**Kick-off: compact electric rod actuator, 100 mm stroke**

Builders of small assembly machines want to replace air cylinders where they need several stopping points and a controlled push. We'll offer an electric rod linear actuator: a rod that pushes, pulls and lifts, with its motor in the unit. Our controller sits in the cabinet and is a separate project.

**Volume and cost:** 3,000 a year, middle price class. We make automation components. We don't wind motors, tooling must pay back at this volume, and one person assembles each unit by hand.

**Performance**
- 80 N push, 130 N peak at low speed; 350 mm/s with light loads.
- Lift 6 kg upright at 5 m/s²; move 25 kg lying, on the machine's own guide.
- Repeat within 0.02 mm either way.
- Know its position at power-up without moving and without a battery. Versions up to 500 mm stroke will reuse the position sensing.
- Survive an overrun at full speed with 6 kg.
- Rod end: bear 0.8 N m of twist, turn no more than 1.5° either way.

**Room and mass**
- Retracted, at most 320 mm long, 55 mm wide and 40 mm above the mounting face, without its lead.
- At most 1.1 kg.

**Fixed interfaces**
- Rod axis 18 mm above the mounting face.
- Front: four M4, 7 mm deep, on a 25.5 mm square.
- Underside: M4 in two rows 23 mm apart, at 15, 47 and 155 mm from the front; two 3 mm dowels, 23 mm apart, at 31 mm.
- Rod end: M5 female, 10 mm deep, 14 mm across flats, 10.5 mm ahead of the front face at the start of stroke.
- Room for standard 4 mm round position switches on both sides.
- 24 V, 74 W at most; one plug on a short lead that will get tugged.

**Environment:** dry factory air, 5 to 40 °C.

**Design reasoning**

**Fitting a motor behind a 40 mm height**

The room decides the layout. A motor beside the screw gives a short unit, but a 34 mm body next to a 28 mm motor is already 62 mm wide, against 55 allowed. Stacked, the same sum breaks the 40 mm height. In line, the pieces add up to 290 mm, and 320 is allowed. So the motor goes behind the screw.

Next comes the lead. I take 4 N of seal drag, 0.004 N m in the bearings and 90% for a ball screw. With 5 mm of lead, 80 N needs 84 × 0.005 / (2π × 0.9) + 0.004 = 0.078 N m, and 130 N needs 0.123. A 10 mm lead would need 0.15 N m at 80 N. A 2.5 mm lead would have to turn at 8,400 rpm for 350 mm/s, where 5 mm needs 4,200. A sliding screw at 40% would need 0.17 N m.

A high-torque two-phase stepper, 28 mm square and 51.5 long, holds 0.19 N m and turns with 0.134 at 1.5 A. On these assumed losses that leaves 9% over the peak without a gearbox, still to be proved by test. Lifting 6 kg at 5 m/s² takes about 0.105 N m with the rotor's inertia, an estimate still to be tested.

We don't wind motors, so the rotor can't be built onto the screw. A jaw coupling joins the two shafts. Its rubber spider is 0.1 mm thicker than its gaps, which takes out the play, and 1 mm of axial float absorbs length errors.

**Holding the screw at one end**

The 8 mm screw runs inside the hollow rod, so its front end is hard to support. It reaches 137.5 mm beyond the bearings. With a 6.6 mm core and no help from the nut, it whirls at 3.516/L² × (d/4) × √(E/ρ), about 15,000 rpm. The screw turns at 4,200, so the tip stays free.

A matched pair of 626 bearings takes thrust both ways. A lock nut clamps the inner rings. A threaded ring in the motor block clamps the outer rings and, through them, presses the bearing holder onto the floor of the body's seat. The bearings stand 0.5 mm proud of the holder and the holder stops 1 mm short of the block's floor, so length tolerances can't leave the stack loose. At 4 N m the ring pushes with roughly 4 / (0.2 × 0.020) = 1,000 N. Each of the four M4 block screws gives about 1,900 N at 1.5 N m.

**A round rod that mustn't turn**

A square rod would stop the twist but needs a square seal and bushing. I keep the rod round: a stainless tube, 16 mm nominal with a 12 mm bore, ground and hard-chromed. The turning stop goes inside. An acetal ring on the piston carries four keys that run in tracks extruded into the body's 23 mm bore. The keys are 3.65 mm wide in 4 mm tracks and bear about 12 mm from the axis, so the rod turns 0.175 / 11.95, or 0.84° each way. If one key carries all 0.8 N m, it sees 67 N.

The same ring is the rod's rear guide; the front one is a bronze bushing 8 mm long. At full stroke their centres are only 35 mm apart, and their play lets the rod tilt 5.6 mrad. That moves the rod end about 0.7 mm sideways. A longer body would help, but I accept this, since heavy lying loads run on the machine's guide.

Overrun stops sit 2 mm beyond each end of the stroke: TPU bumpers snapped onto the rod cover and the bearing holder. An overrun with 6 kg brings 0.37 J from the load and about 0.6 J with rotor and rod. I expect that to use 1.6 of the bumper's 2.3 mm.

**Position without a battery**

One magnet on the motor shaft gives 4,096 counts a turn, 0.0012 mm of rod each, but not the number of turns. A scale along the body would grow with every stroke. A single counting gear for 500 mm would need over 100 teeth, which at module 0.5 is 50 mm across.

Two small gears do it. An 18-tooth pinion turns wheels of 17 and 19 teeth, and the three angles repeat only after 17 × 19 = 323 turns, or 1,615 mm. Neighbouring turns differ by at least 18.9° at a wheel, which lets a reading be about 9° out. The teeth have about 2° of play and the pins add 2°, so moulded acetal is good enough. A 2 mm steel lid keeps the wheels in place and screens each magnet from its neighbours' sensors.

The motor cover is 50 mm wide and offset 7.5 mm to one side. That leaves 17 mm beside the motor for plugs and leads. Both jackets are tied to the grommet in the end plate, and the cores lie slack beyond the tie, so a tug stops there. Outside, both cables run to one latching plug in a soft hood. No cable moves with the rod.

**What 3,000 a year pays for**

The body uses 168.5 mm × 3,000 = 505 m of profile a year, enough for its own extrusion die. The die gives the feet, switch grooves, bore and tracks in one pass; machining adds seats and threads. The motor cover is extruded too. The motor block is milled from a slice of square extrusion and the adapter from flat bar.

Rod cover, bushing, piston, bearing holder, hubs, socket, lock nut and clamping ring are turned. The small plastic pieces are injection moulded, and only the grommet needs slides in its mould. Seal and spider are moulded rubber. End plate, steel lid and insulating film are laser cut and need no tool.

We buy the ball screw with its end ground to our drawing, and the motor, bearings, retaining ring, magnets, pins, plugs and standard screws. The four 90 mm cover screws are headed and thread-rolled to our drawing.

**Assembly from both ends**

Piston, nut, screw, bearings, rod and socket are built as one spindle and pushed into the body from the rear. The rod cover slides over the rod from the front and a retaining ring holds it. Then come the motor block, clamping ring, front hub and adapter.

Motor and encoder are built and calibrated as one unit. A key through a 3 mm hole in the block holds the front hub while the jaws engage. Four long screws through the motor fix it. The leads are plugged in, then cover, grommet and end plate follow, held by four through-screws. For service, removing those gives access to the motor unit.

**Check against the brief**

- Stroke: met, 100 mm plus 2 mm each way.
- 80 N push: met by calculation at low speed, 0.078 N m needed against 0.134.
- 130 N peak: to be tested. It needs 0.123 N m, and the 9% to spare rests on assumed friction.
- 350 mm/s with light loads: to be tested. The full 80 N isn't available there.
- 6 kg upright at 5 m/s²: missed, as the unit can't hold the load when the power goes. The lift itself is to be tested.
- 25 kg lying: met by calculation, at gentle acceleration. 130 N gives at most 5.2 m/s², less guide friction and rotor inertia.
- Repeatability of 0.02 mm: to be tested.
- Position at power-up and reuse to 500 mm: range met, 1,615 mm before the angles repeat; the reading at power-up is to be tested, once there is firmware.
- Overrun with 6 kg: to be tested with the motor still driving, as (130 + 59) N over 1.6 mm adds up to 0.3 J.
- Twist: turning play met, 0.84° at nominal sizes against 1.5°. The limit leaves 0.27 mm for tolerances and wear, of which the track takes 0.1. Whether the acetal keys and the thread-locked joints at both ends of the rod hold 0.8 N m is to be tested.
- Size: met, 290 × 50 mm and 35.5 mm above the mounting face, with screw heads, against 320 × 55 and 40.
- Mass: about 0.91 kg against 1.1; to be weighed.
- Mounting, rod end and switch interfaces: met. Axis at 18 mm; front M4 × 7 on 25.5 mm; underside M4 at 15, 47 and 155 mm and dowels at 31, in rows 23 mm apart; rod end M5 × 10, 14 mm across flats, 10.5 mm ahead; 4 mm switch grooves on both sides.
- Supply: met. Two phases at 1.5 A from 24 V are 72 W at most, and the encoder takes 0.5 W, against 74 W.
- Lead: one plug, met; the tug to be tested. At the plug only the crimps hold the cores, so the hood still needs a cable clamp.
- 5 to 40 °C: to be tested, with 55 °C assumed inside the cover.
- Cost: not costed; unit cost and tooling payback at 3,000 a year are to be worked out.
- Assembly by one person: to be tried on a first unit.

Weak spots: there is no brake. Without power a raised 6 kg load drives the screw back and can arrive with up to 6 J, far more than the bumpers take, so the machine must hold it until the unit can. Before release for lifting, the unit needs a brake that grips when the power goes. At the screw, 6 kg pulls with 59 × 0.005 / (2π) = 0.047 N m, and stopping a moving load takes more. That torque, the brake's place on the shaft and its two wires, for which the plug has only one way free, are still to be worked out; whether one fits the 30 mm, 0.19 kg and 1.5 W still free is open. The rod cover can shift up to 0.18 mm under a retaining ring of full 1.2 mm thickness. The seal wipes the rod but doesn't make the unit watertight. The magnet pockets must be moulded within 0.035 mm either way, which is demanding for acetal; a mould trial must show it before release, or the magnets need another fixing.

design.py (build123d, millimetres) builds the pieces and their assembly, and ends with product, the parts list, where each made piece names the folder of its shop programs. Its other words: bodies: what moves as one, the first standing still; joins: how the copies of a body hold; joints: a tree, each at 0 in the pose drawn; flexible: thin and springy; stops: copies that meet at the end of a range; couples: gears, screws, belts and cables; cables: drawn only; order: each copy with the way it comes from, and how far; show: about six seconds of the product at work; stands: false if it is held, hung or bolted down; mounted: what a wall, door or bench holds; in_place: wound, tied or threaded where it sits; yearly: how many are made in a year; spec: the ratings, loads, sizes and flows of such a product; drives: what moves each axis; tools: tool points with their payload; unit: two parts of one bought reducer or screw; tolerances: datums, sizes and fits that matter, by piece. Part 1 of 2:

FILE: design.py
"""Electric rod actuator, frame size 16: 100 mm stroke, in-line stepper, battery-less absolute encoder.

Every piece is built along its own Z, which points to the motor end; its X is the product's y, its Y the product's z.
Names that end in _X are places along the actuator, measured from the body's front face.
"""
import math

from build123d import *


# The axis
AXIS_HEIGHT = 18
STROKE = 100
OVERTRAVEL = 2  # to each bumper
TRAVEL = STROKE + 2 * OVERTRAVEL  # the rod is drawn pushed home, against the rear bumper
LEAD = 5
SLIP = 0.04  # what comes off a spigot
TIGHT = 0.05  # what is added to a pressed bush
PLASTIC_GRIP = 0.08  # what comes off a moulded bore that is pressed on
ROD_PLAY, CHROME = 0.09, 0.01  # pressing the bushing in takes up to 0.03 of the play
LEAD_IN = 0.3  # chamfer on seats and spigots
M2_5, M3, M4, M5 = 2.5, 3, 4, 5
M2_5_CLEAR, M2_5_SINK = 2.7, 5
M4_CLEAR, M4_SINK = 4.3, 7.3
FINE_PITCH = 1
RELIEF_W = 1.5  # thread run-out grooves

# Body
BODY_L = 168.5
BODY_W = 34
BARREL_R = 17.35
CORNER_PITCH = 25.5  # front mounting face: 4 x M4, 7 deep
BOSS_R = 3.55
BODY_TOP = CORNER_PITCH / 2 + BOSS_R
FOOT_PITCH, FOOT_W, FOOT_FLARE = 23, 6, 15
SWITCH_D, SWITCH_AT = 4, (14.9, 8.3)  # grooves for 4 mm round auto switches
VALLEY_R, EDGE_R = 1, 0.4
BORE_D = 23  # as extruded; both seats are bored central to it
TRACK_W, TRACK_REACH = 4, 12.8  # four tracks against turning
FRONT_SEAT_D, FRONT_SEAT_L = 27, 13
RING_GROOVE_D, RING_GROOVE_W, RING_GROOVE_X = 28.4, 1.3, 2.1  # DIN 472 groove for a 27 bore
REAR_SEAT_D, REAR_SEAT_L = FRONT_SEAT_D, 9.5
FRONT_TAP_L, FRONT_DRILL_L = 7, 9.5
REAR_TAP_L, REAR_DRILL_L = 7.6, 9.2
FOOT_HOLES_X = (15, 47, 155)  # underside mounting face: 6 x M4, 5.5 deep
FOOT_TAP_L, FOOT_DRILL_L = 5.5, 7
DOWEL_X, DOWEL_D, DOWEL_SLOT, DOWEL_DEPTH = 31, 3, 4, 3  # for 3 mm dowels; the slot points at the hole

# Retaining ring, DIN 472 27 x 1.2
RING_T, RING_BACK, RING_THIN, RING_GAP = 1.2, 2.9, 1.7, 5
RING_LUG_D, RING_EYE_D, RING_LUG_ANGLE = 4.4, 2, 22
RING_TURN = -25

# Rod cover, bushing, seal and bumpers
# Groove, seat and flange are held closely enough to leave 1.22 to 1.38 for the 1.2 ring.
ROD_COVER_X = RING_GROOVE_X + RING_GROOVE_W
ROD_COVER_FLANGE = FRONT_SEAT_L - ROD_COVER_X
ROD_COVER_L, ROD_COVER_TAIL_D, ROD_COVER_BORE = 17.1, 22.6, 16.4
SEAL_MOUTH_D, SEAL_LIP_L = 19, 1
SEAL_GROOVE_D, SEAL_GROOVE_W = 21, 3
SEAL_SQUEEZE, SEAL_BITE, SEAL_RELIEF_D = 0.25, 0.15, 16.8
SEAL_LIP_T, SEAL_LAND, SEAL_HOLLOW_D, SEAL_HOLLOW_L = 0.9, 0.25, 19.4, 1.3  # the two lips drag with 4 N
# The short bushing lets the rod tilt 8 mrad; at full stroke the rotation stopper, 35 behind it, bears in the bore at 5.6 mrad.
BUSH_D, BUSH_L, GREASE_GROOVE_D, GREASE_GROOVE_W = 18, 8, 16.4, 1.5
BUSH_Z = SEAL_LIP_L + SEAL_GROOVE_W
NOSE_D, NOSE_L, NECK_D, NECK_L = 18.8, 1.7, 18, 1  # a bumper's lip snaps into the neck
# A bumper stands 2.3 proud of its nose; 6 kg that overruns at full speed (0.6 J) squeezes it 1.6.
BUMPER_D, BUMPER_T, BUMPER_BORE, BUMPER_LIP_D, BUMPER_LIP_L = 22.4, 4, 19, 17.9, 0.8

# Rod end socket: M5 x 10 deep, 14 across flats
ROD_D = 16
SOCKET_PROUD, SOCKET_HEAD_L = 10.5, 8.5  # at the start of the stroke
SOCKET_X = OVERTRAVEL - SOCKET_PROUD
SOCKET_AF, SOCKET_FLAT_L, SOCKET_CHAMFER = 14, 6, 0.8
SOCKET_TAP_L, SOCKET_DRILL_L = 10, 12.5
ROD_THREAD_D, ROD_SPIGOT_L, ROD_RELIEF_D = 13, 15, 11.6  # M13 x 1

# Piston, rod, magnet and rotation stopper
PISTON_X = ROD_COVER_X + ROD_COVER_L + BUMPER_T + TRAVEL
ROD_X = SOCKET_X + SOCKET_HEAD_L
ROD_L = PISTON_X - ROD_X
ROD_BORE, ROD_THREAD_L = 12, 17
ROD_GROUND_D = ROD_D - ROD_PLAY - 2 * CHROME
PISTON_D, PISTON_L, PISTON_BORE = 22.4, 24, 8.8
PISTON_FLOOR, PISTON_STEP, PISTON_RELIEF_D = 2, 9, 14.4
MAGNET_Z, MAGNET_W, MAGNET_BORE, MAGNET_D, MAGNET_SPLIT = 2, 4, 18.5, 22.2, 1
OCTAGON_AF, OCTAGON_L = 19, 8
STOPPER_PLAY, STOPPER_END_PLAY = 0.4, 0.1  # pressed on its octagon, it has 0.33 of play in the extruded bore
KEY_PLAY, KEY_TIP_PLAY = 0.35, 0.25

# A matched pair of bearings 626, whose faces are ground for 30 N of preload
# The lock nut clamps the inner rings solid. The stopper, screwed into the motor block, clamps the outer rings and
# through them the holder on the floor of the body's seat, whatever their lengths.
BEARING_BORE, BEARING_D, BEARING_W, BEARING_SPLIT_D = 6, 19, 6, 10.2
PAIR_L = 2 * BEARING_W
HOLDER_X, HOLDER_LIP_D, HOLDER_LIP_L = BODY_L - REAR_SEAT_L, 16, 3
HOLDER_L = HOLDER_LIP_L + PAIR_L - 0.5
BEARING_X = HOLDER_X + HOLDER_LIP_L
LOCK_X = BEARING_X + PAIR_L
LOCK_PITCH = 0.75  # M6 x 0.75
LOCK_NUT_D, LOCK_NUT_L, LOCK_NUT_NOSE = 12, 5, 0.5
LOCK_NUT_AF, LOCK_NUT_FLAT_L = 10, 2.2
CLAMP_D, CLAMP_L, CLAMP_BORE, CLAMP_SLOT_W, CLAMP_SLOT_DEPTH = 20, 5, 16, 3, 1.2  # M20 x 1

# Ball screw 8 x 5 with its nut; collar, journal, thread and hub seat are ground on the screw itself
SCREW_D, BALL_D, BALL_CIRCLE_D = 8, 1.5, 8.1
NUT_D, NUT_BORE, NUT_FLANGE_D, NUT_FLANGE_T, NUT_AF = 16, 8.2, 22, 2.5, 19
NUT_THREAD_D, NUT_NOSE_Z = 14, PISTON_FLOOR + RELIEF_W  # M14 x 1
COLLAR_D, COLLAR_L = 9.5, 3
SCREW_L = BEARING_X - (PISTON_X - TRAVEL)
JOURNAL_L, LOCK_THREAD_END = PAIR_L - 1, PAIR_L + LOCK_NUT_L + 0.2

# Jaw coupling: each hub stops on its shaft's tip, and the spider's float takes up the 0.9 that the lengths between them can stray
HUB_X, HUB_D, HUB_L, HUB_BORE = 179.5, 16, 6, 5
JAW_L, JAW_INNER_D, JAW_POINT = 5, 8, 0.8
SPIDER_LEG, SPIDER_BITE, SPIDER_CORE_D, SPIDER_HOLE_D, SPIDER_D = 3, 0.1, 7.6, 3, 15.6
SPIDER_T, SPIDER_FLOAT, SPIDER_POINT = JAW_L, 1, 0.5
MOTOR_HUB_X = HUB_X + 2 * HUB_L + SPIDER_T + SPIDER_FLOAT
SHAFT_IN_HUB, SHAFT_FLAT, SHAFT_POINT, SET_SCREW_L = 5, 2, 0.6, 5
HUB_DRILL_D, HUB_REAM_L = HUB_BORE - 0.2, SHAFT_IN_HUB - 0.5

# Motor block: it seats on the body's rear face, and the holder centres it
BLOCK_X = BODY_L
BLOCK_L, BLOCK_W, BLOCK_R = 16.5, 34.5, 2
BLOCK_SEAT_L, BLOCK_THREAD_END, BLOCK_BORE, BLOCK_SINK_DEPTH = 6, 11.5, 20.2, 7
BLOCK_SPIGOT_L = 2
KEY_HOLE_D, KEY_HOLE_Z = 3, HUB_X + HUB_L / 2 - BLOCK_X
ADAPTER_SCREWS = (14, 25)  # pitches
BLOCK_TAP_L, BLOCK_DRILL_L = 6, 7.5

# Motor adapter, cover and end plate
ADAPTER_X, ADAPTER_T = BLOCK_X + BLOCK_L, 9
CASE_W, CASE_H, CASE_R = 50, 35, 2.5
CASE_SHIFT = (CASE_H - CASE_W) / 2
ADAPTER_BOSS_L, ADAPTER_BOSS_PLAY, ADAPTER_BOSS_CUT = 6, 0.15, 5.6
ADAPTER_GRIP, ADAPTER_TAP_L, ADAPTER_DRILL_L = 7, 7.2, 7.9
COVER_X, COVER_L = ADAPTER_X + ADAPTER_T, 81.5
COVER_WALL, CHANNEL_MOUTH = 1.5, 1.6
PLATE_X, PLATE_T = COVER_X + COVER_L, 2
COVER_SCREWS = [(CASE_SHIFT + u * (CASE_W / 2 - CASE_R), v * (CASE_H / 2 - CASE_R)) for u in (1, -1) for v in (1, -1)]
THROUGH_L, THROUGH_THREAD_L, THROUGH_WIRE = 90, 10, 2.2
THROUGH_HEAD_D, THROUGH_HEAD_L, THROUGH_HEAD_R, THROUGH_KEY, THROUGH_KEY_L = 4.5, 2.2, 0.5, 2, 1.2

# Motor: NEMA 11 face (pilot 22, four M2.5 on a 23 square), ordered with through holes and short shafts
MOTOR_X = COVER_X + ADAPTER_BOSS_L
MOTOR_W, MOTOR_L, MOTOR_CORNER, MOTOR_CAP_L = 28, 51.5, 1.9, 9
PILOT_D, PILOT_L, MOTOR_PITCH, MOTOR_GRIP = 22, 2, 23, 45
MOTOR_BOSS_D, MOTOR_BOSS_L, MOTOR_TAP_L = 12, 1, 5
ROTOR_D, ROTOR_L = 15, 30
TAIL_D, TAIL_FLAT, TAIL_L = 4, 1.5, 3.5
MOTOR_SOCKET, MOTOR_SOCKET_AT = (9, 12, 7), (-18.5, -4, 29)
MOTOR_PLUG, MOTOR_PLUG_Y, MOTOR_PLUG_DEPTH = (4.5, 9.8, 7), -20, 4.5

# Encoder: three wheels of module 0.5, whose angles repeat after 17 x 19 = 323 turns
ENCODER_X = MOTOR_X + MOTOR_L
MODULE, PRESSURE_ANGLE, BACKLASH, CENTRE_PLAY = 0.5, 20, 0.04, 0.1
PINION_TEETH, FAST_TEETH, SLOW_TEETH = 18, 17, 19
FAST_AT = MODULE * (PINION_TEETH + FAST_TEETH) / 2 + CENTRE_PLAY
SLOW_AT = -MODULE * (PINION_TEETH + SLOW_TEETH) / 2 - CENTRE_PLAY
GEAR_Z, GEAR_FACE, GEAR_BORE, GEAR_BORE_L = 2.5, 3, 2.15, 3.7
GEAR_COLLAR_D, GEAR_HUB_D, GEAR_HUB_R, GEAR_END_PLAY, PINION_END_PLAY = 6.6, 5, 0.3, 0.25, 0.75
AXLE_D, AXLE_L, THRUST_D = 2, 6, 4.5  # steel pins, moulded in and greased
HOUSING_W, HOUSING_H, HOUSING_R, HOUSING_SHIFT, HOUSING_L = 31.8, 26, 2, -0.5, 8
HOUSING_CROSS = (17, 14.4)  # the widths of its two arms, which leave the motor screws free
HOUSING_WALL, HOUSING_FLOOR, HOUSING_FLOOR_R, DRAFT = 1.2, 1.5, 0.35, 1
ENCODER_PITCH, POST_D = 19, 5.2
PEGS, PEG_D, PEG_L, PEG_BOSS_D, PEG_HOLE_D = [(6, -10.5), (-6, 9.5)], 2, 4.2, 3, 2.1
# The steel shield is the housing's lid. It keeps the two gears on their pins, clear of the board, and shuts each magnet's field in its own window:
# a sensor reads 49 mT of its own magnet and 0.08 of each neighbour, which is 0.18 degrees or 0.003 mm of rod.
SHIELD_T, SHIELD_WINDOW_D, FILM_T, FILM_WINDOW_D, LID_PEG_HOLE_D = 2, 5.8, 0.25, 5, 2.2
SENSOR_H, SENSOR_GAP, TARGET_D, TARGET_T = 1, 0.75, 3, 1.5
POCKET_GRIP, POCKET_BAND = 0.1, 0.035  # the pocket alone holds its magnet, so it is moulded to this band either way
BOARD_Z = HOUSING_L + SHIELD_T + FILM_T
GEAR_L = BOARD_Z - SENSOR_H - SENSOR_GAP - GEAR_Z
TARGET_Z = GEAR_L - TARGET_T
WHEELS_AT = (0, FAST_AT, SLOW_AT)
BOARD_T, BOARD_R, BOARD_NEAR, BOARD_FAR, BOARD_H = 1.6, 1, -23, 15, 28
BOARD_NOTCH = 5.2  # passes a motor screw's head
BOARD_SOCKET, BOARD_SOCKET_AT, BOARD_PLUG, BOARD_PLUG_DEPTH = (9.5, 4.25, 4.05), (-20, 8), (7.5, 3, 5.7), 3
BARB_Z, BARB_L, BARB_W, BARB_H = 0.8, 1.2, 2, 0.3

# Cables, grommet, tie, hood and plug
CABLE_D, CABLE_Y, CABLE_PITCH = 4.5, -23.5, 8
NOTCH_END, NOTCH_W, NOTCH_R = -19.5, 15, 3
GROMMET_LIP, GROMMET_PLAY, GROMMET_RAIL_W = 1.5, 0.2, 2.5
GROMMET_HOLE_D = CABLE_D + GROMMET_PLAY
TIE_W, TIE_T, TIE_HEAD = 3.6, 1.1, 4.5
TONGUE_W, TONGUE_T, TONGUE_L, WAIST_L = 7, 3, 7, TIE_W + 0.2
CORE_D, MOTOR_CORE_PITCH, ENCODER_CORE_PITCH, CORE_LANE, CORE_LOOP_X = 0.8, 2, 1.25, -26.5, 246
HOOD_AT, HOOD_TURN, HOOD_WALL = (114.5, -110.5), -2, 1
HOOD_SECTIONS = [(0, 22, 24.4, 1.6), (30, 21.4, 23.8, 2.4), (48, 12.4, 12.4, 6), (63, 11.4, 11.4, 5.5)]  # z, width, height, corner radius
HOOD_BLEND, HOOD_END_R = 3, 0.8
HOOD_HEIGHT = HOOD_SECTIONS[0][2] / 2
PLUG_Z, PLUG_BODY, PLUG_FLANGE, PLUG_LATCH = 17, (16, 9, 12), (19.7, 9, 3), (4, 2.5, 10)
PLUG_PITCH, PLUG_WAYS, PLUG_CAVITY = 3, 5, 2.2

UP = (Align.CENTER, Align.CENTER, Align.MIN)
DOWN = (Align.CENTER, Align.CENTER, Align.MAX)


def half_section(*corners):
    """The half section of a round piece, through corners (diameter, z)."""
    with BuildSketch(Plane.XZ) as section:
        Polygon(*[(d / 2, z) for d, z in corners], align=None)
    return section.sketch


def rims(piece, *places):
    """The round edges about the axis at the places (diameter, z)."""
    circles = piece.edges().filter_by(GeomType.CIRCLE)
    return [e for e in circles for d, z in places if abs(2 * e.radius - d) < 1e-3 and (e.arc_center - Vector(0, 0, z)).length < 1e-3]


def sharp_corners(sketch, least=25):
    """The vertices at which an outline turns by more than so many degrees."""
    ways = {}
    for edge in sketch.edges():
        for end, sign in ((0, 1), (1, -1)):
            ways.setdefault(tuple(round(c, 3) + 0 for c in edge @ end), []).append(sign * (edge % end))
    at = lambda v: ways[tuple(round(c, 3) + 0 for c in v)]
    return [v for v in sketch.vertices() if at(v)[0].get_angle(at(v)[1]) < 180 - least]


def body_section():
    """The extruded section: flattened barrel, four screw bosses, two feet, four switch grooves, tracked bore."""
    corner, flare = CORNER_PITCH / 2, (AXIS_HEIGHT - CORNER_PITCH / 2) * math.tan(math.radians(FOOT_FLARE))
    with BuildSketch() as section:
        Circle(BARREL_R)
        Rectangle(BODY_W, 2 * BODY_TOP, mode=Mode.INTERSECT)
        with GridLocations(CORNER_PITCH, CORNER_PITCH, 2, 2):
            Circle(BOSS_R)
        with GridLocations(CORNER_PITCH, corner + SWITCH_AT[1], 2, 2):
            Rectangle(2 * BOSS_R, corner - SWITCH_AT[1])
        with GridLocations(FOOT_PITCH, 0, 2, 1):
            Polygon((-FOOT_W / 2, -AXIS_HEIGHT), (FOOT_W / 2, -AXIS_HEIGHT), (FOOT_W / 2 + flare, -corner), (-FOOT_W / 2 - flare, -corner), align=None)
        with GridLocations(2 * SWITCH_AT[0], 2 * SWITCH_AT[1], 2, 2):
            Circle(SWITCH_D / 2, mode=Mode.SUBTRACT)
        fillet([v for v in sharp_corners(section) if v.Y > corner], VALLEY_R)
        Circle(BORE_D / 2, mode=Mode.SUBTRACT)
        for turn in (45, -45):
            Rectangle(2 * TRACK_REACH, TRACK_W, rotation=turn, mode=Mode.SUBTRACT)
        fillet(sharp_corners(section), EDGE_R)
    return section.sketch


def make_body():
    underside = Plane((0, -AXIS_HEIGHT, 0), x_dir=(1, 0, 0), z_dir=(0, -1, 0))
    with BuildPart() as body:
        extrude(body_section(), BODY_L, dir=(0, 0, 1))
        Cylinder(FRONT_SEAT_D / 2, FRONT_SEAT_L, align=UP, mode=Mode.SUBTRACT)
        with Locations((0, 0, RING_GROOVE_X)):
            Cylinder(RING_GROOVE_D / 2, RING_GROOVE_W, align=UP, mode=Mode.SUBTRACT)
        with Locations((0, 0, BODY_L)):
            Cylinder(REAR_SEAT_D / 2, REAR_SEAT_L, align=DOWN, mode=Mode.SUBTRACT)
        chamfer(rims(body, (FRONT_SEAT_D, 0), (REAR_SEAT_D, BODY_L)), LEAD_IN)
        with Locations(Plane.YX), GridLocations(CORNER_PITCH, CORNER_PITCH, 2, 2):
            tapped_hole(M4, 0.7, FRONT_TAP_L, FRONT_DRILL_L)
        with Locations((0, 0, BODY_L)), GridLocations(CORNER_PITCH, CORNER_PITCH, 2, 2):
            tapped_hole(M4, 0.7, REAR_TAP_L, REAR_DRILL_L)
        with Locations(underside), Locations([(0, x) for x in FOOT_HOLES_X]), GridLocations(FOOT_PITCH, 0, 2, 1):
            tapped_hole(M4, 0.7, FOOT_TAP_L, FOOT_DRILL_L)
        with BuildSketch(underside):  # dowel hole and slot
            with Locations((FOOT_PITCH / 2, DOWEL_X)):
                Circle(DOWEL_D / 2)
            with Locations((-FOOT_PITCH / 2, DOWEL_X)):
                SlotOverall(DOWEL_SLOT, DOWEL_D)
        extrude(amount=-DOWEL_DEPTH, mode=Mode.SUBTRACT)
    return body.part


def tapped_hole(d, pitch, thread, drilled):
    """A blind tapped hole down from each place: the thread at its major diameter, then the tap drill."""
    Cylinder(d / 2, thread, align=DOWN, mode=Mode.SUBTRACT)
    Cylinder((d - pitch) / 2, drilled, align=DOWN, mode=Mode.SUBTRACT)


def make_rod_cover():
    seat, end = FRONT_SEAT_D - SLIP, ROD_COVER_L + NOSE_L
    with BuildPart() as cover:
        revolve(half_section(
            (SEAL_MOUTH_D, 0), (seat, 0), (seat, ROD_COVER_FLANGE), (ROD_COVER_TAIL_D, ROD_COVER_FLANGE),
            (ROD_COVER_TAIL_D, ROD_COVER_L), (NECK_D, ROD_COVER_L), (NECK_D, ROD_COVER_L + NECK_L),
            (NOSE_D, ROD_COVER_L + NECK_L), (NOSE_D, end), (ROD_COVER_BORE, end),
            (ROD_COVER_BORE, BUSH_Z + BUSH_L), (BUSH_D, BUSH_Z + BUSH_L), (BUSH_D, BUSH_Z), (SEAL_MOUTH_D, BUSH_Z)), Axis.Z)
        with Locations((0, 0, SEAL_LIP_L)):
            Cylinder(SEAL_GROOVE_D / 2, SEAL_GROOVE_W, align=UP, mode=Mode.SUBTRACT)
        chamfer(rims(cover, (seat, 0), (seat, ROD_COVER_FLANGE), (ROD_COVER_TAIL_D, ROD_COVER_L), (NOSE_D, end), (SEAL_MOUTH_D, 0), (BUSH_D, BUSH_Z)), LEAD_IN)
    return cover.part


def make_bushing():
    with BuildPart() as bush:
        Cylinder((BUSH_D + TIGHT) / 2, BUSH_L, align=UP)
        Hole(ROD_D / 2)
        chamfer(bush.edges().filter_by(GeomType.CIRCLE), LEAD_IN)
        with Locations((0, 0, BUSH_L / 2)):
            Cylinder(GREASE_GROOVE_D / 2, GREASE_GROOVE_W, mode=Mode.SUBTRACT)
    return bush.part


def make_rod_seal():
    """A wiping lip in front and a sealing lip behind, with a grease pocket between them. Both stand free, so they bend."""
    lip, heel, end = ROD_D - ROD_PLAY - 2 * SEAL_BITE, SEAL_GROOVE_D + SEAL_SQUEEZE, BUSH_Z - 0.2
    back, root = lip + 2 * SEAL_LIP_T, SEAL_RELIEF_D + 2 * SEAL_LIP_T
    with BuildPart() as seal:
        revolve(half_section(
            (lip, 0), (back, 0), (root, SEAL_LIP_L), (heel, SEAL_LIP_L), (heel, end), (SEAL_HOLLOW_D, end),
            (SEAL_HOLLOW_D, end - SEAL_HOLLOW_L), (root, end - SEAL_HOLLOW_L), (back, end), (lip, end),
            (lip, end - SEAL_LAND), (SEAL_RELIEF_D, end - SEAL_HOLLOW_L), (SEAL_RELIEF_D, SEAL_HOLLOW_L), (lip, SEAL_LAND)), Axis.Z)
    return seal.part


def make_bumper():
    with BuildPart() as bumper:
        Cylinder(BUMPER_D / 2, BUMPER_T, align=UP)
        with Locations((0, 0, BUMPER_T)):
            CounterBoreHole(BUMPER_LIP_D / 2, BUMPER_BORE / 2, BUMPER_T - BUMPER_LIP_L)
    return bumper.part


def make_retaining_ring():
    outer = RING_GROOVE_D / 2
    lugs = PolarLocations(outer - 0.7 - RING_LUG_D / 2, 2, -90 - RING_LUG_ANGLE, 2 * RING_LUG_ANGLE, endpoint=True)
    with BuildPart() as ring:
        with BuildSketch():
            Circle(outer)
            with Locations((0, (RING_THIN - RING_BACK) / 2)):
                Circle(outer - (RING_BACK + RING_THIN) / 2, mode=Mode.SUBTRACT)
            with Locations(lugs.locations):
                Circle(RING_LUG_D / 2)
                Circle(RING_EYE_D / 2, mode=Mode.SUBTRACT)
            Rectangle(RING_GAP, outer, align=(Align.CENTER, Align.MAX), mode=Mode.SUBTRACT)
        extrude(amount=RING_T)
    return ring.part


def make_socket():
    head, end, run_out = ROD_GROUND_D, SOCKET_HEAD_L + ROD_SPIGOT_L, SOCKET_HEAD_L + RELIEF_W
    with BuildPart() as socket:
        revolve(half_section(
            (0, 0), (head, 0), (head, SOCKET_HEAD_L), (ROD_RELIEF_D, SOCKET_HEAD_L), (ROD_RELIEF_D, run_out),
            (ROD_THREAD_D, run_out), (ROD_THREAD_D, end), (0, end)), Axis.Z)
        chamfer(rims(socket, (head, 0)), SOCKET_CHAMFER)
        chamfer(rims(socket, (head, SOCKET_HEAD_L)), LEAD_IN)
        chamfer(rims(socket, (ROD_THREAD_D, end)), 0.7 * FINE_PITCH)
        with BuildSketch():
            Rectangle(2 * ROD_D, 2 * ROD_D)
            Rectangle(SOCKET_AF, SOCKET_AF, mode=Mode.SUBTRACT)
        extrude(amount=SOCKET_FLAT_L, mode=Mode.SUBTRACT)
        with Locations(Plane.YX):
            tapped_hole(M5, 0.8, SOCKET_TAP_L, SOCKET_DRILL_L)
        chamfer(rims(socket, (M5, 0)), LEAD_IN)
    return socket.part


def make_rod():
    with BuildPart() as rod:
        Cylinder(ROD_GROUND_D / 2, ROD_L, align=UP)
        Hole(ROD_BORE / 2)
        with Locations((0, 0, 0), (0, 0, ROD_L - ROD_THREAD_L)):
            Cylinder(ROD_THREAD_D / 2, ROD_THREAD_L, align=UP, mode=Mode.SUBTRACT)
        chamfer(rims(rod, (ROD_GROUND_D, 0), (ROD_GROUND_D, ROD_L)), LEAD_IN)
    return rod.part


def make_piston():
    with BuildPart() as piston:
        revolve(half_section(
            (PISTON_BORE, -ROD_SPIGOT_L), (ROD_THREAD_D, -ROD_SPIGOT_L), (ROD_THREAD_D, -RELIEF_W), (ROD_RELIEF_D, -RELIEF_W),
            (ROD_RELIEF_D, 0), (PISTON_D, 0), (PISTON_D, PISTON_L), (NUT_D, PISTON_L), (NUT_D, PISTON_STEP),
            (NUT_THREAD_D, PISTON_STEP), (NUT_THREAD_D, NUT_NOSE_Z), (PISTON_RELIEF_D, NUT_NOSE_Z),
            (PISTON_RELIEF_D, PISTON_FLOOR), (PISTON_BORE, PISTON_FLOOR)), Axis.Z)
        chamfer(rims(piston, (PISTON_D, 0), (NUT_D, PISTON_L)), LEAD_IN)
        chamfer(rims(piston, (ROD_THREAD_D, -ROD_SPIGOT_L)), 0.7 * FINE_PITCH)
        revolve(half_section((MAGNET_BORE, MAGNET_Z), (BORE_D, MAGNET_Z), (BORE_D, MAGNET_Z + MAGNET_W), (MAGNET_BORE, MAGNET_Z + MAGNET_W)), Axis.Z, mode=Mode.SUBTRACT)
        with BuildSketch(Plane.XY.offset(PISTON_L)):
            Circle(BORE_D / 2)
            RegularPolygon(OCTAGON_AF / 2, 8, major_radius=False, rotation=22.5, mode=Mode.SUBTRACT)
        extrude(amount=-OCTAGON_L, mode=Mode.SUBTRACT)
    return piston.part


def make_piston_magnet():
    with BuildPart() as magnet:
        with BuildSketch():
            Circle(MAGNET_D / 2)
            Circle(MAGNET_BORE / 2, mode=Mode.SUBTRACT)
            Rectangle(MAGNET_SPLIT, MAGNET_D, align=(Align.CENTER, Align.MAX), mode=Mode.SUBTRACT)
        extrude(amount=MAGNET_W - 0.1)
    return magnet.part


def make_rotation_stopper():
    with BuildPart() as stopper:
        with BuildSketch():
            Circle((BORE_D - STOPPER_PLAY) / 2)
            for turn in (45, -45):
                RectangleRounded(2 * (TRACK_REACH - KEY_TIP_PLAY), TRACK_W - KEY_PLAY, 0.6, rotation=turn)
            RegularPolygon((OCTAGON_AF - PLASTIC_GRIP) / 2, 8, major_radius=False, rotation=22.5, mode=Mode.SUBTRACT)
        extrude(amount=OCTAGON_L - STOPPER_END_PLAY)
        chamfer(stopper.faces().sort_by(Axis.Z)[0].edges(), LEAD_IN)
    return stopper.part


def make_ball_screw():
    seat, tip = HUB_BORE - SLIP / 2, HUB_X + SHAFT_IN_HUB - BEARING_X
    with BuildPart() as turn:
        with BuildLine():
            Helix(LEAD, LEAD, BALL_CIRCLE_D / 2)
        with BuildSketch(Plane.XZ):
            with Locations((BALL_CIRCLE_D / 2, 0)):
                Circle(BALL_D / 2)
        sweep(is_frenet=True)
    with BuildPart() as screw:
        Cylinder(SCREW_D / 2, SCREW_L, align=DOWN, rotation=(0, 0, 90))
        with Locations([(0, 0, -COLLAR_L - BALL_D - LEAD * k) for k in range(1, int(SCREW_L / LEAD) + 1)]):
            add(turn.part, mode=Mode.SUBTRACT)
        revolve(half_section(
            (0, -COLLAR_L), (COLLAR_D, -COLLAR_L), (COLLAR_D, 0), (BEARING_BORE, 0), (BEARING_BORE, LOCK_THREAD_END - LEAD_IN),
            (BEARING_BORE - 2 * LEAD_IN, LOCK_THREAD_END), (seat, LOCK_THREAD_END), (seat, tip - SHAFT_POINT), (seat - 2 * SHAFT_POINT, tip), (0, tip)), Axis.Z)
        with Locations((-SHAFT_FLAT, 0, tip)):
            Box(HUB_BORE, HUB_BORE, SHAFT_IN_HUB, align=(Align.MAX, Align.CENTER, Align.MAX), mode=Mode.SUBTRACT)
    return screw.part


def make_ball_nut():
    body, shoulder, end = NUT_D - SLIP, PISTON_STEP + 0.3, PISTON_L + NUT_FLANGE_T
    with BuildPart() as nut:
        revolve(half_section(
            (NUT_BORE, NUT_NOSE_Z), (NUT_THREAD_D, NUT_NOSE_Z), (NUT_THREAD_D, shoulder), (body, shoulder), (body, PISTON_L),
            (NUT_FLANGE_D, PISTON_L), (NUT_FLANGE_D, end), (NUT_BORE, end)), Axis.Z)
        chamfer(rims(nut, (NUT_THREAD_D, NUT_NOSE_Z), (body, shoulder)), LEAD_IN)
        Box(NUT_AF, 2 * NUT_FLANGE_D, end, align=UP, mode=Mode.INTERSECT)
    return nut.part


def make_lock_nut():
    with BuildPart() as nut:
        revolve(half_section(
            (BEARING_BORE, 0), (COLLAR_D, 0), (COLLAR_D, LOCK_NUT_NOSE), (LOCK_NUT_D, LOCK_NUT_NOSE),
            (LOCK_NUT_D, LOCK_NUT_L), (BEARING_BORE, LOCK_NUT_L)), Axis.Z)
        chamfer(rims(nut, (LOCK_NUT_D, LOCK_NUT_NOSE), (LOCK_NUT_D, LOCK_NUT_L)), LEAD_IN)
        with Locations((0, 0, LOCK_NUT_L)), GridLocations(2 * LOCK_NUT_AF, 0, 2, 1):
            Box(LOCK_NUT_AF, LOCK_NUT_D, LOCK_NUT_FLAT_L, align=DOWN, mode=Mode.SUBTRACT)
    return nut.part


def make_bearing_ring(bore, outside):
    with BuildPart() as ring:
        Cylinder(outside / 2, BEARING_W, align=UP)
        Hole(bore / 2)
        chamfer(rims(ring, *[(d, z) for d in (BEARING_BORE, BEARING_D) for z in (0, BEARING_W)]), LEAD_IN)
    return ring.part


def make_bearing_holder():
    register = REAR_SEAT_D - SLIP
    with BuildPart() as holder:
        revolve(half_section(
            (HOLDER_LIP_D, -NOSE_L), (NOSE_D, -NOSE_L), (NOSE_D, -NECK_L), (NECK_D, -NECK_L), (NECK_D, 0), (register, 0),
            (register, HOLDER_L), (BEARING_D, HOLDER_L), (BEARING_D, HOLDER_LIP_L), (HOLDER_LIP_D, HOLDER_LIP_L)), Axis.Z)
        chamfer(rims(holder, (NOSE_D, -NOSE_L), (register, 0), (register, HOLDER_L), (BEARING_D, HOLDER_L)), LEAD_IN)
    return holder.part


def make_bearing_stopper():
    with BuildPart() as ring:
        Cylinder(CLAMP_D / 2, CLAMP_L, align=UP)
        Hole(CLAMP_BORE / 2)
        chamfer(rims(ring, (CLAMP_D, 0), (CLAMP_D, CLAMP_L)), 0.7 * FINE_PITCH)
        with Locations((0, 0, CLAMP_L)):
            Box(2 * CLAMP_D, CLAMP_SLOT_W, CLAMP_SLOT_DEPTH, align=DOWN, mode=Mode.SUBTRACT)
    return ring.part


def make_hub():
    with BuildPart() as hub:
        Cylinder(HUB_D / 2, HUB_L, align=UP)
        with BuildSketch(Plane.XY.offset(HUB_L)):
            with PolarLocations(0, 2), Locations((SPIDER_LEG / 2, SPIDER_LEG / 2)):
                Rectangle(HUB_D, HUB_D, align=Align.MIN)
            Circle(HUB_D / 2, mode=Mode.INTERSECT)
            Circle(JAW_INNER_D / 2, mode=Mode.SUBTRACT)
        extrude(amount=JAW_L)
        chamfer(hub.edges().group_by(Axis.Z)[-1].filter_by(GeomType.LINE), JAW_POINT)
        Cylinder(HUB_BORE / 2, HUB_REAM_L, align=UP, mode=Mode.SUBTRACT)
        Cylinder(HUB_DRILL_D / 2, SHAFT_IN_HUB, align=UP, mode=Mode.SUBTRACT)
        chamfer(rims(hub, (HUB_D, 0), (HUB_BORE, 0)), LEAD_IN)
        with Locations(Plane((0, 0, HUB_L / 2), z_dir=(-1, 0, 0))):
            Cylinder(M3 / 2, HUB_D, align=UP, mode=Mode.SUBTRACT)
    return hub.part


def make_spider():
    with BuildPart() as spider:
        with BuildSketch():
            for turn in (0, 90):
                Rectangle(HUB_D, SPIDER_LEG + SPIDER_BITE, rotation=turn)
            Circle(SPIDER_D / 2, mode=Mode.INTERSECT)
            Circle(SPIDER_CORE_D / 2)
            Circle(SPIDER_HOLE_D / 2, mode=Mode.SUBTRACT)
        extrude(amount=SPIDER_T)
        chamfer([edge for face in spider.faces().filter_by(Axis.Z) for edge in face.outer_wire().edges()], SPIDER_POINT)
    return spider.part


def make_motor_block():
    spigot, end = PILOT_D - SLIP, BLOCK_L + BLOCK_SPIGOT_L
    with BuildPart() as block:
        with BuildSketch():
            RectangleRounded(BLOCK_W, BLOCK_W, BLOCK_R)
        extrude(amount=BLOCK_L)
        Cylinder(spigot / 2, end, align=UP)
        with Locations((0, 0, end)):  # the bearing stopper's thread
            CounterBoreHole(CLAMP_D / 2, BLOCK_BORE / 2, end - BLOCK_THREAD_END)
        Cylinder(REAR_SEAT_D / 2, BLOCK_SEAT_L, align=UP, mode=Mode.SUBTRACT)
        chamfer(rims(block, (REAR_SEAT_D, 0), (spigot, end)), LEAD_IN)
        with Locations((0, 0, BLOCK_L)):
            with GridLocations(CORNER_PITCH, CORNER_PITCH, 2, 2):
                CounterBoreHole(M4_CLEAR / 2, M4_SINK / 2, BLOCK_SINK_DEPTH)
            with GridLocations(*ADAPTER_SCREWS, 2, 2):
                tapped_hole(M2_5, 0.45, BLOCK_TAP_L, BLOCK_DRILL_L)
        with Locations(Plane((0, 0, KEY_HOLE_Z), z_dir=(-1, 0, 0))):  # lets a key reach the hub's set screw
            Cylinder(KEY_HOLE_D / 2, BLOCK_W, align=UP, mode=Mode.SUBTRACT)
    return block.part


def case_outline():
    """The outline that adapter, cover and end plate share."""
    with BuildSketch() as outline:
        with Locations((CASE_SHIFT, 0)):
            RectangleRounded(CASE_W, CASE_H, CASE_R)
    return outline.sketch


def adapter_boss():
    """The boss that carries the motor and locates the cover; its corners clear the cover's screw channels."""
    inset = 2 * (COVER_WALL + ADAPTER_BOSS_PLAY)
    with BuildSketch() as boss:
        with Locations((CASE_SHIFT, 0)):
            Rectangle(CASE_W - inset, CASE_H - inset)
        chamfer(boss.vertices(), ADAPTER_BOSS_CUT)
    return boss.sketch


def make_motor_adapter():
    top = ADAPTER_T + ADAPTER_BOSS_L
    with BuildPart() as adapter:
        extrude(case_outline(), ADAPTER_T)
        extrude(adapter_boss(), top)
        chamfer(adapter.faces().sort_by(Axis.Z)[-1].edges(), LEAD_IN)
        Hole(PILOT_D / 2)  # takes the block's spigot and the motor's pilot
        chamfer(rims(adapter, (PILOT_D, 0), (PILOT_D, top)), LEAD_IN)
        with Locations((0, 0, top)):
            with GridLocations(*ADAPTER_SCREWS, 2, 2):
                CounterBoreHole(M2_5_CLEAR / 2, M2_5_SINK / 2, top - ADAPTER_GRIP)
            with GridLocations(MOTOR_PITCH, MOTOR_PITCH, 2, 2):
                tapped_hole(M2_5, 0.45, ADAPTER_TAP_L, ADAPTER_DRILL_L)
        with Locations((0, 0, ADAPTER_T)), Locations(COVER_SCREWS):
            tapped_hole(M2_5, 0.45, ADAPTER_TAP_L, ADAPTER_DRILL_L)
    return adapter.part


def cover_section():
    """The extruded section: a thin tube with an open screw channel in each corner."""
    with BuildSketch() as section:
        add(case_outline())
        with Locations((CASE_SHIFT, 0)):
            Rectangle(CASE_W - 2 * COVER_WALL, CASE_H - 2 * COVER_WALL, mode=Mode.SUBTRACT)
        for u, v in COVER_SCREWS:
            inward = math.degrees(math.atan2(-math.copysign(1, v), -math.copysign(1, u)))
            with Locations((u, v)):
                Circle(CASE_R)
                Circle(M2_5_CLEAR / 2, mode=Mode.SUBTRACT)
                Rectangle(CASE_R, CHANNEL_MOUTH, rotation=inward, align=(Align.MIN, Align.CENTER), mode=Mode.SUBTRACT)
        fillet(sharp_corners(section), EDGE_R)
    return section.sketch


def make_motor_cover():
    with BuildPart() as cover:
        extrude(cover_section(), COVER_L, dir=(0, 0, 1))
    return cover.part


def notch(grow, start):
    """The grommet's notch, grown all round, from its open side at start."""
    with BuildSketch() as outline:
        with Locations((start, 0)):
            Rectangle(NOTCH_END + grow - start, NOTCH_W + 2 * grow, align=(Align.MIN, Align.CENTER))
        fillet(outline.vertices().group_by(Axis.X)[-1], NOTCH_R + grow)
    return outline.sketch


def make_end_plate():
    with BuildPart() as plate:
        extrude(case_outline(), PLATE_T)
        extrude(notch(0, -CASE_W), PLATE_T, mode=Mode.SUBTRACT)
        with Locations(COVER_SCREWS):
            Hole(M2_5_CLEAR / 2)
    return plate.part


def make_grommet():
    """A rigid bushing, keyed in the end plate by its flange and two rails. Both cables are tied to the waist of its tongue."""
    edge, groove, fit = CASE_SHIFT - CASE_W / 2, PLATE_T + GROMMET_PLAY, GROMMET_PLAY / 2
    rail_start, rail_end = edge + COVER_WALL + fit, NOTCH_END - NOTCH_R
    with BuildPart() as grommet:
        extrude(notch(-fit, edge), groove)
        extrude(Plane.XY.offset(groove) * notch(GROMMET_LIP, edge), GROMMET_LIP - GROMMET_PLAY)
        with Locations((rail_start, 0)), GridLocations(0, NOTCH_W + 2 * GROMMET_LIP - GROMMET_RAIL_W, 1, 2):
            Box(rail_end - rail_start, GROMMET_RAIL_W, GROMMET_LIP, align=(Align.MIN, Align.CENTER, Align.MAX))
        with Locations((CABLE_Y, 0)):
            Box(TONGUE_W, TONGUE_T, TONGUE_L, align=DOWN)
            with Locations((0, 0, -GROMMET_LIP)), GridLocations(CABLE_D + TONGUE_W, 0, 2, 1):
                Box(TONGUE_W, TONGUE_T, WAIST_L, align=DOWN, mode=Mode.SUBTRACT)
        with Locations((CABLE_Y, 0, PLATE_T + GROMMET_LIP)), GridLocations(0, CABLE_PITCH, 1, 2):
            CounterSinkHole(GROMMET_HOLE_D / 2, GROMMET_HOLE_D / 2 + 0.5, counter_sink_angle=60)
    return grommet.part


def make_cover_screw():
    """A long M2.5 through-screw: the shank stays at the wire's diameter, and only its tip is rolled."""
    run_out = THROUGH_THREAD_L - THROUGH_L
    with BuildPart() as screw:
        revolve(half_section(
            (0, -THROUGH_L), (M2_5, -THROUGH_L), (M2_5, run_out), (THROUGH_WIRE, run_out), (THROUGH_WIRE, 0),
            (THROUGH_HEAD_D, 0), (THROUGH_HEAD_D, THROUGH_HEAD_L), (0, THROUGH_HEAD_L)), Axis.Z)
        chamfer(rims(screw, (M2_5, -THROUGH_L)), LEAD_IN)
        fillet(rims(screw, (THROUGH_HEAD_D, THROUGH_HEAD_L)), THROUGH_HEAD_R)
        with BuildSketch(Plane.XY.offset(THROUGH_HEAD_L)):
            RegularPolygon(THROUGH_KEY / 2, 6, major_radius=False)
        extrude(amount=-THROUGH_KEY_L, mode=Mode.SUBTRACT)
    return screw.part


def make_motor_stator():
    with BuildPart() as stator:
        with BuildSketch() as section:
            Rectangle(MOTOR_W, MOTOR_W)
            chamfer(section.vertices(), MOTOR_CORNER)
        extrude(amount=MOTOR_L)
        for z in (MOTOR_CAP_L, MOTOR_L - MOTOR_CAP_L):  # seams between the end bells and the stack
            with BuildSketch(Plane.XY.offset(z)):
                Rectangle(MOTOR_W, MOTOR_W)
                Rectangle(MOTOR_W - 0.6, MOTOR_W - 0.6, mode=Mode.SUBTRACT)
            extrude(amount=0.2, both=True, mode=Mode.SUBTRACT)
        Cylinder((PILOT_D - SLIP) / 2, PILOT_L, align=DOWN)
        Cylinder(MOTOR_BOSS_D / 2, MOTOR_L + MOTOR_BOSS_L, align=UP)
        chamfer(rims(stator, (PILOT_D - SLIP, -PILOT_L), (MOTOR_BOSS_D, MOTOR_L + MOTOR_BOSS_L)), LEAD_IN)
        with Locations(MOTOR_SOCKET_AT):
            Box(*MOTOR_SOCKET, align=UP)
        with Locations((MOTOR_PLUG_Y, MOTOR_SOCKET_AT[1], MOTOR_SOCKET_AT[2] + MOTOR_SOCKET[2] - MOTOR_PLUG_DEPTH)):
            add(plug_body(MOTOR_PLUG), mode=Mode.SUBTRACT)
        with Locations((0, 0, MOTOR_L / 2)):
            Cylinder(ROTOR_D / 2 + 0.15, ROTOR_L + 0.2, mode=Mode.SUBTRACT)
        Hole((HUB_BORE + SLIP / 2) / 2)
        with GridLocations(MOTOR_PITCH, MOTOR_PITCH, 2, 2):
            Hole(M2_5_CLEAR / 2)
        with BuildSketch(Plane.XY.offset(MOTOR_GRIP)):
            with GridLocations(MOTOR_PITCH + M2_5_SINK, MOTOR_PITCH + M2_5_SINK, 2, 2):
                RectangleRounded(2 * M2_5_SINK, 2 * M2_5_SINK, M2_5_SINK / 2)
        extrude(amount=MOTOR_L, mode=Mode.SUBTRACT)
        with Locations((0, 0, MOTOR_L)), GridLocations(0, ENCODER_PITCH, 1, 2):
            Cylinder(M2_5 / 2, MOTOR_TAP_L, align=DOWN, mode=Mode.SUBTRACT)
    return stator.part


def make_motor_rotor():
    shaft, tip, shoulder = HUB_BORE - SLIP / 2, MOTOR_HUB_X - SHAFT_IN_HUB - MOTOR_X, MOTOR_L + GEAR_Z
    with BuildPart() as rotor:
        revolve(half_section((0, tip), (shaft, tip), (shaft, shoulder), (TAIL_D, shoulder), (TAIL_D, shoulder + TAIL_L), (0, shoulder + TAIL_L)), Axis.Z)
        chamfer(rims(rotor, (shaft, tip)), SHAFT_POINT)
        chamfer(rims(rotor, (TAIL_D, shoulder + TAIL_L)), LEAD_IN)
        with Locations((0, 0, MOTOR_L / 2)):
            Cylinder(ROTOR_D / 2, ROTOR_L)
        for flat, z, length in ((SHAFT_FLAT, tip, SHAFT_IN_HUB), (TAIL_FLAT, shoulder, TAIL_L)):
            with Locations((flat, 0, z)):
                Box(HUB_BORE, HUB_BORE, length, align=(Align.MIN, Align.CENTER, Align.MIN), mode=Mode.SUBTRACT)
    return rotor.part


def plug_body(size):
    """A crimp housing; one cut corner keys it to its socket, and a barb latches it there."""
    with BuildPart() as plug:
        Box(*size, align=UP)
        chamfer(plug.edges().filter_by(Axis.Z).sort_by(Axis.X)[0], 0.8)
        with BuildSketch(Plane.YZ), Locations((size[1] / 2, BARB_Z)):
            Polygon((0, 0), (BARB_H, BARB_L), (0, BARB_L), align=None)
        extrude(amount=BARB_W / 2, both=True)
    return plug.part


def make_encoder_socket():  # JST GH, five ways
    with BuildPart() as socket:
        Box(*BOARD_SOCKET, align=UP)
        with Locations((0, 0, BOARD_SOCKET[2] - BOARD_PLUG_DEPTH)):
            add(plug_body(BOARD_PLUG), mode=Mode.SUBTRACT)
    return socket.part


def gear_outline(teeth):
    """Involute teeth, the first one on +X."""
    pitch_r, pressure = MODULE * teeth / 2, math.radians(PRESSURE_ANGLE)
    base, root, tip = pitch_r * math.cos(pressure), pitch_r - 1.25 * MODULE, pitch_r + MODULE
    involute = lambda a: math.tan(a) - a
    half = lambda r: (math.pi * MODULE / 2 - BACKLASH) / (2 * pitch_r) + involute(pressure) - involute(math.acos(min(base / r, 1)))
    polar = lambda r, a: (r * math.cos(a), r * math.sin(a))
    radii, step = [root] + [base + (tip - base) * k / 3 for k in range(4)], 2 * math.pi / teeth
    with BuildSketch() as outline:
        with BuildLine():
            for middle in (k * step for k in range(teeth)):
                rise, fall = ([polar(r, middle + side * half(r)) for r in radii] for side in (-1, 1))
                Spline(rise)
                ThreePointArc(rise[-1], polar(tip, middle), fall[-1])
                Spline(fall[::-1])
                ThreePointArc(fall[0], polar(root, middle + step / 2), polar(root, middle + step - half(root)))
        make_face()
        fillet([v for v in outline.vertices() if math.hypot(v.X, v.Y) < root + 0.01], 0.38 * MODULE)
    return outline.sketch


def make_encoder_gear(teeth, driving=False):
    """Teeth, a collar that runs under the shield, and a hub with the pocket for the magnet."""
    collar, pocket = HOUSING_L - GEAR_Z - (PINION_END_PLAY if driving else GEAR_END_PLAY), TARGET_D - POCKET_GRIP
    with BuildPart() as gear:
        extrude(gear_outline(teeth), GEAR_FACE, dir=(0, 0, 1))
        Cylinder(GEAR_COLLAR_D / 2, collar, align=UP)
        Cylinder(GEAR_HUB_D / 2, GEAR_L, align=UP)
        with BuildSketch():
            if driving:  # D bore for the motor's rear shaft
                Circle((TAIL_D - PLASTIC_GRIP) / 2)
                with Locations((TAIL_FLAT, 0)):
                    Rectangle(TAIL_D, TAIL_D, align=(Align.MIN, Align.CENTER), mode=Mode.SUBTRACT)
            else:
                Circle(GEAR_BORE / 2)
        extrude(amount=GEAR_BORE_L, mode=Mode.SUBTRACT)
        fillet(rims(gear, (GEAR_COLLAR_D, GEAR_FACE)), GEAR_HUB_R)
        with Locations((0, 0, GEAR_L)):
            Hole(pocket / 2, TARGET_T)
        chamfer(rims(gear, (pocket, GEAR_L)), 0.2)
    return gear.part


def make_encoder_pinion():
    return make_encoder_gear(PINION_TEETH, driving=True)


def make_fast_gear():
    return make_encoder_gear(FAST_TEETH)


def make_slow_gear():
    return make_encoder_gear(SLOW_TEETH)


def make_encoder_magnet():
    with BuildPart() as magnet:
        Cylinder(TARGET_D / 2, TARGET_T, align=UP)
        chamfer(magnet.edges().filter_by(GeomType.CIRCLE), 0.2)
    return magnet.part


def housing_outline():
    """A cross: one arm holds the wheels, the other the two screws and pegs."""
    with BuildSketch() as outline:
        with Locations((HOUSING_SHIFT, 0)):
            Rectangle(HOUSING_W, HOUSING_CROSS[1])
        Rectangle(HOUSING_CROSS[0], HOUSING_H)
        fillet(outline.vertices(), HOUSING_R)
    return outline.sketch


def make_encoder_housing():
    rim, down, axles = Plane.XY.offset(HOUSING_L), (0, 0, -1), Locations((FAST_AT, 0), (SLOW_AT, 0))
    with BuildPart() as housing:
        extrude(rim * housing_outline(), HOUSING_L, dir=down, taper=DRAFT)
        with BuildSketch(rim) as room:
            add(housing_outline())
            offset(amount=-HOUSING_WALL)
            for side in (1, -1):
                with Locations((0, side * ENCODER_PITCH / 2)):
                    SlotCenterPoint((0, side * POST_D), (0, 0), POST_D, mode=Mode.SUBTRACT)
            for u, v in PEGS:
                with Locations((u + math.copysign(PEG_BOSS_D, u), v + math.copysign(PEG_BOSS_D, v))):
                    RectangleRounded(3 * PEG_BOSS_D, 3 * PEG_BOSS_D, PEG_BOSS_D / 2, mode=Mode.SUBTRACT)
            fillet(sharp_corners(room), 0.6)
        extrude(amount=HOUSING_L - HOUSING_FLOOR, dir=down, taper=DRAFT, mode=Mode.SUBTRACT)
        with Locations(axles.locations):
            Cylinder(THRUST_D / 2, GEAR_Z, align=UP)
        fillet(housing.edges().filter_by_position(Axis.Z, HOUSING_FLOOR - 0.01, HOUSING_FLOOR + 0.01), HOUSING_FLOOR_R)
        Hole((MOTOR_BOSS_D + 0.1) / 2)
        with Locations(axles.locations):
            Hole(AXLE_D / 2)
        with Locations(rim), Locations(PEGS):
            Cylinder(PEG_D / 2, PEG_L, align=UP)
        chamfer(housing.edges().group_by(Axis.Z)[-1], LEAD_IN)
        with GridLocations(0, ENCODER_PITCH, 1, 2):
            Cone(M2_5_CLEAR / 2, M2_5_CLEAR / 2 + 0.1, HOUSING_L, align=UP, mode=Mode.SUBTRACT)
    return housing.part


def encoder_holes(peg_hole):
    """The holes for the two screws and the two pegs."""
    with GridLocations(0, ENCODER_PITCH, 1, 2):
        Hole(M2_5_CLEAR / 2)
    with Locations(PEGS):
        Hole(peg_hole / 2)


def housing_lid(thickness, window):
    with BuildPart() as lid:
        extrude(housing_outline(), thickness, dir=(0, 0, 1))
        with Locations([(u, 0) for u in WHEELS_AT]):
            Hole(window / 2)
        encoder_holes(LID_PEG_HOLE_D)
    return lid.part


def make_encoder_shield():
    return housing_lid(SHIELD_T, SHIELD_WINDOW_D)


def make_insulating_film():
    return housing_lid(FILM_T, FILM_WINDOW_D)

def make_encoder_board():
    inner = (MOTOR_PITCH - BOARD_NOTCH) / 2
    with BuildPart() as board:
        with BuildSketch() as outline:
            with Locations((BOARD_NEAR, 0)):
                Rectangle(BOARD_FAR - BOARD_NEAR, BOARD_H, align=(Align.MIN, Align.CENTER))
            for u, width in ((-MOTOR_PITCH / 2, BOARD_NOTCH), (inner + BOARD_FAR / 2, BOARD_FAR)):
                with Locations((u, 0)), GridLocations(0, 2 * inner + BOARD_H, 1, 2):
                    Rectangle(width, BOARD_H, mode=Mode.SUBTRACT)
            fillet(outline.vertices(), BOARD_R)
        extrude(amount=BOARD_T)
        encoder_holes(PEG_HOLE_D)
    return board.part


def hood_skin(inset=0):
    """The hood's outside, or the room so far inside it: box, taper and round-ended neck, blended into each other."""
    mix = lambda a, b, t: [p + (q - p) * t for p, q in zip(a, b)]
    runs, start = [], HOOD_SECTIONS[0]
    for before, knee, after in zip(HOOD_SECTIONS, HOOD_SECTIONS[1:], HOOD_SECTIONS[2:]):
        entry, leave = (mix(knee, other, HOOD_BLEND / abs(other[0] - knee[0])) for other in (before, after))
        runs += [[start, entry], [entry, mix(knee, mix(entry, leave, 0.5), 0.5), leave]]
        start = leave
    with BuildPart() as skin:
        for run in runs + [[start, HOOD_SECTIONS[-1]]]:
            for z, width, height, radius in run:
                with BuildSketch(Plane.XY.offset(z)):
                    RectangleRounded(width - 2 * inset, height - 2 * inset, radius - inset)
            loft()
        if not inset:
            fillet(skin.faces().sort_by(Axis.Z)[-1].edges(), HOOD_END_R)
    return skin.part


def make_plug_hood():
    with BuildPart() as hood:
        add(hood_skin())
        add(hood_skin(HOOD_WALL), mode=Mode.SUBTRACT)
    return hood.part


def make_actuator_plug():
    with BuildPart() as plug:
        Box(*PLUG_BODY, align=UP)
        with Locations((0, 0, PLUG_BODY[2] / 2)):
            Box(*PLUG_FLANGE, align=UP)
        with Locations((0, (PLUG_BODY[1] + PLUG_LATCH[1]) / 2, 0)):
            Box(*PLUG_LATCH, align=UP)
        with GridLocations(PLUG_PITCH, PLUG_PITCH, PLUG_WAYS, 2):
            Box(PLUG_CAVITY, PLUG_CAVITY, PLUG_BODY[2] / 2, align=UP, mode=Mode.SUBTRACT)
    return plug.part


def make_cable_tie():
    with BuildPart() as tie:
        with BuildSketch():
            SlotCenterToCenter(CABLE_PITCH, CABLE_D + 2 * TIE_T, rotation=90)
            with Locations((CABLE_D / 2, 0)):
                Rectangle(TIE_HEAD, TIE_HEAD, align=(Align.MIN, Align.CENTER))
            SlotCenterToCenter(CABLE_PITCH, CABLE_D, rotation=90, mode=Mode.SUBTRACT)
        extrude(amount=-TIE_W)
    return tie.part


def make_cap_screw(d, length):
    """ISO 4762."""
    head, key = {M2_5: (4.5, 2), M4: (7, 3)}[d]
    with BuildPart() as screw:
        revolve(half_section((0, -length), (d, -length), (d, 0), (head, 0), (head, d), (0, d)), Axis.Z)
        chamfer(rims(screw, (d, -length), (head, d)), d / 10)
        with BuildSketch(Plane.XY.offset(d)):
            RegularPolygon(key / 2, 6, major_radius=False)
        extrude(amount=-0.55 * d, mode=Mode.SUBTRACT)
    return screw.part


def make_set_screw():
    """ISO 4026 M3."""
    with BuildPart() as screw:
        Cylinder(M3 / 2, SET_SCREW_L, align=DOWN)
        chamfer(rims(screw, (M3, -SET_SCREW_L)), 0.35)
        with BuildSketch():
            RegularPolygon(0.75, 6, major_radius=False)
        extrude(amount=-2, mode=Mode.SUBTRACT)
    return screw.part


def make_gear_axle():
    """ISO 2338."""
    with BuildPart() as pin:
        Cylinder(AXLE_D / 2, AXLE_L, align=UP)
        chamfer(pin.edges().filter_by(GeomType.CIRCLE), 0.2)
    return pin.part


def point(x, u=0, v=0):
    """The point x along the actuator, u beside its axis and v above it."""
    return [x, u, AXIS_HEIGHT + v]


def at(x, u=0, v=0, turn=0):
    """Lays a piece's Z along the actuator."""
    return Plane(tuple(point(x, u, v)), x_dir=(0, 1, 0), z_dir=(1, 0, 0)).location * Rot(0, 0, turn)


def square(across, high):
    return [(u * across / 2, v * high / 2) for u in (1, -1) for v in (u, -u)]


def on_hood(z, v=0):
    """Lays a piece's Z along the hood, z behind its mouth."""
    return Pos(*HOOD_AT, HOOD_HEIGHT) * Rot(0, 0, HOOD_TURN) * Plane.YZ.location * Pos(0, v, z)


def in_hood(z, v=0):
    return list(on_hood(z, v).position)


GEAR_X = ENCODER_X + GEAR_Z
BOARD_X = ENCODER_X + BOARD_Z
BOARD_PLUG_X = BOARD_X - BOARD_SOCKET[2] + BOARD_PLUG_DEPTH
MOTOR_PLUG_X = MOTOR_X + MOTOR_SOCKET_AT[2] + MOTOR_SOCKET[2] - MOTOR_PLUG_DEPTH

if __name__ == "__main__":
    bumper, hub, set_screw, magnet = make_bumper(), make_hub(), make_set_screw(), make_encoder_magnet()
    inner_ring, outer_ring = make_bearing_ring(BEARING_BORE, BEARING_SPLIT_D), make_bearing_ring(BEARING_SPLIT_D, BEARING_D)
    block_screw, short_screw, motor_screw, cover_screw = make_cap_screw(M4, 16), make_cap_screw(M2_5, 12), make_cap_screw(M2_5, 50), make_cover_screw()
    encoder_screw, axle = make_cap_screw(M2_5, 16), make_gear_axle()
    front_hub, rear_hub = at(HUB_X), at(MOTOR_HUB_X) * Rot(0, 180, 0)
    on_flat = Pos(-SHAFT_FLAT - SET_SCREW_L, 0, HUB_L / 2) * Rot(0, -90, 0)
    assembly = Compound(children=[
        at(0) * make_body(),  # Body-1
        at(ROD_COVER_X) * make_rod_cover(),  # Rod cover-1
        at(ROD_COVER_X + BUSH_Z) * make_bushing(),  # Bushing-1
        at(ROD_COVER_X) * make_rod_seal(),  # Rod seal-1
        at(ROD_COVER_X - RING_T, turn=RING_TURN) * make_retaining_ring(),  # Retaining ring-1
        *[place * bumper for place in (at(ROD_COVER_X + ROD_COVER_L), at(HOLDER_X) * Rot(0, 180, 0))],  # Bumper
        at(SOCKET_X) * make_socket(),  # Rod end socket-1
        at(ROD_X) * make_rod(),  # Rod-1
        at(PISTON_X) * make_piston(),  # Piston-1
        at(PISTON_X + MAGNET_Z) * make_piston_magnet(),  # Piston magnet-1
        at(PISTON_X + PISTON_L - OCTAGON_L) * make_rotation_stopper(),  # Rotation stopper-1
        at(PISTON_X) * make_ball_nut(),  # Ball nut-1
        at(BEARING_X) * make_ball_screw(),  # Ball screw shaft-1
        at(HOLDER_X) * make_bearing_holder(),  # Bearing holder-1
        *[at(x) * inner_ring for x in (BEARING_X, LOCK_X - BEARING_W)],  # Bearing inner ring
        *[at(x) * outer_ring for x in (BEARING_X, LOCK_X - BEARING_W)],  # Bearing outer ring
        at(LOCK_X) * make_bearing_stopper(),  # Bearing stopper-1
        at(LOCK_X) * make_lock_nut(),  # Lock nut-1
        *[place * hub for place in (front_hub, rear_hub)],  # Coupling hub
        *[place * on_flat * set_screw for place in (front_hub, rear_hub)],  # Hub set screw
        at(HUB_X + HUB_L) * make_spider(),  # Spider-1
        at(BLOCK_X) * make_motor_block(),  # Motor block-1
        *[at(ADAPTER_X - BLOCK_SINK_DEPTH, u, v) * block_screw for u, v in square(CORNER_PITCH, CORNER_PITCH)],  # Block screw
        at(ADAPTER_X) * make_motor_adapter(),  # Motor adapter-1
        *[at(ADAPTER_X + ADAPTER_GRIP, u, v) * short_screw for u, v in square(*ADAPTER_SCREWS)],  # Adapter screw
        at(MOTOR_X) * make_motor_stator(),  # Motor stator-1
        at(MOTOR_X) * make_motor_rotor(),  # Motor rotor-1
        *[at(MOTOR_X + MOTOR_GRIP, u, v) * motor_screw for u, v in square(MOTOR_PITCH, MOTOR_PITCH)],  # Motor screw
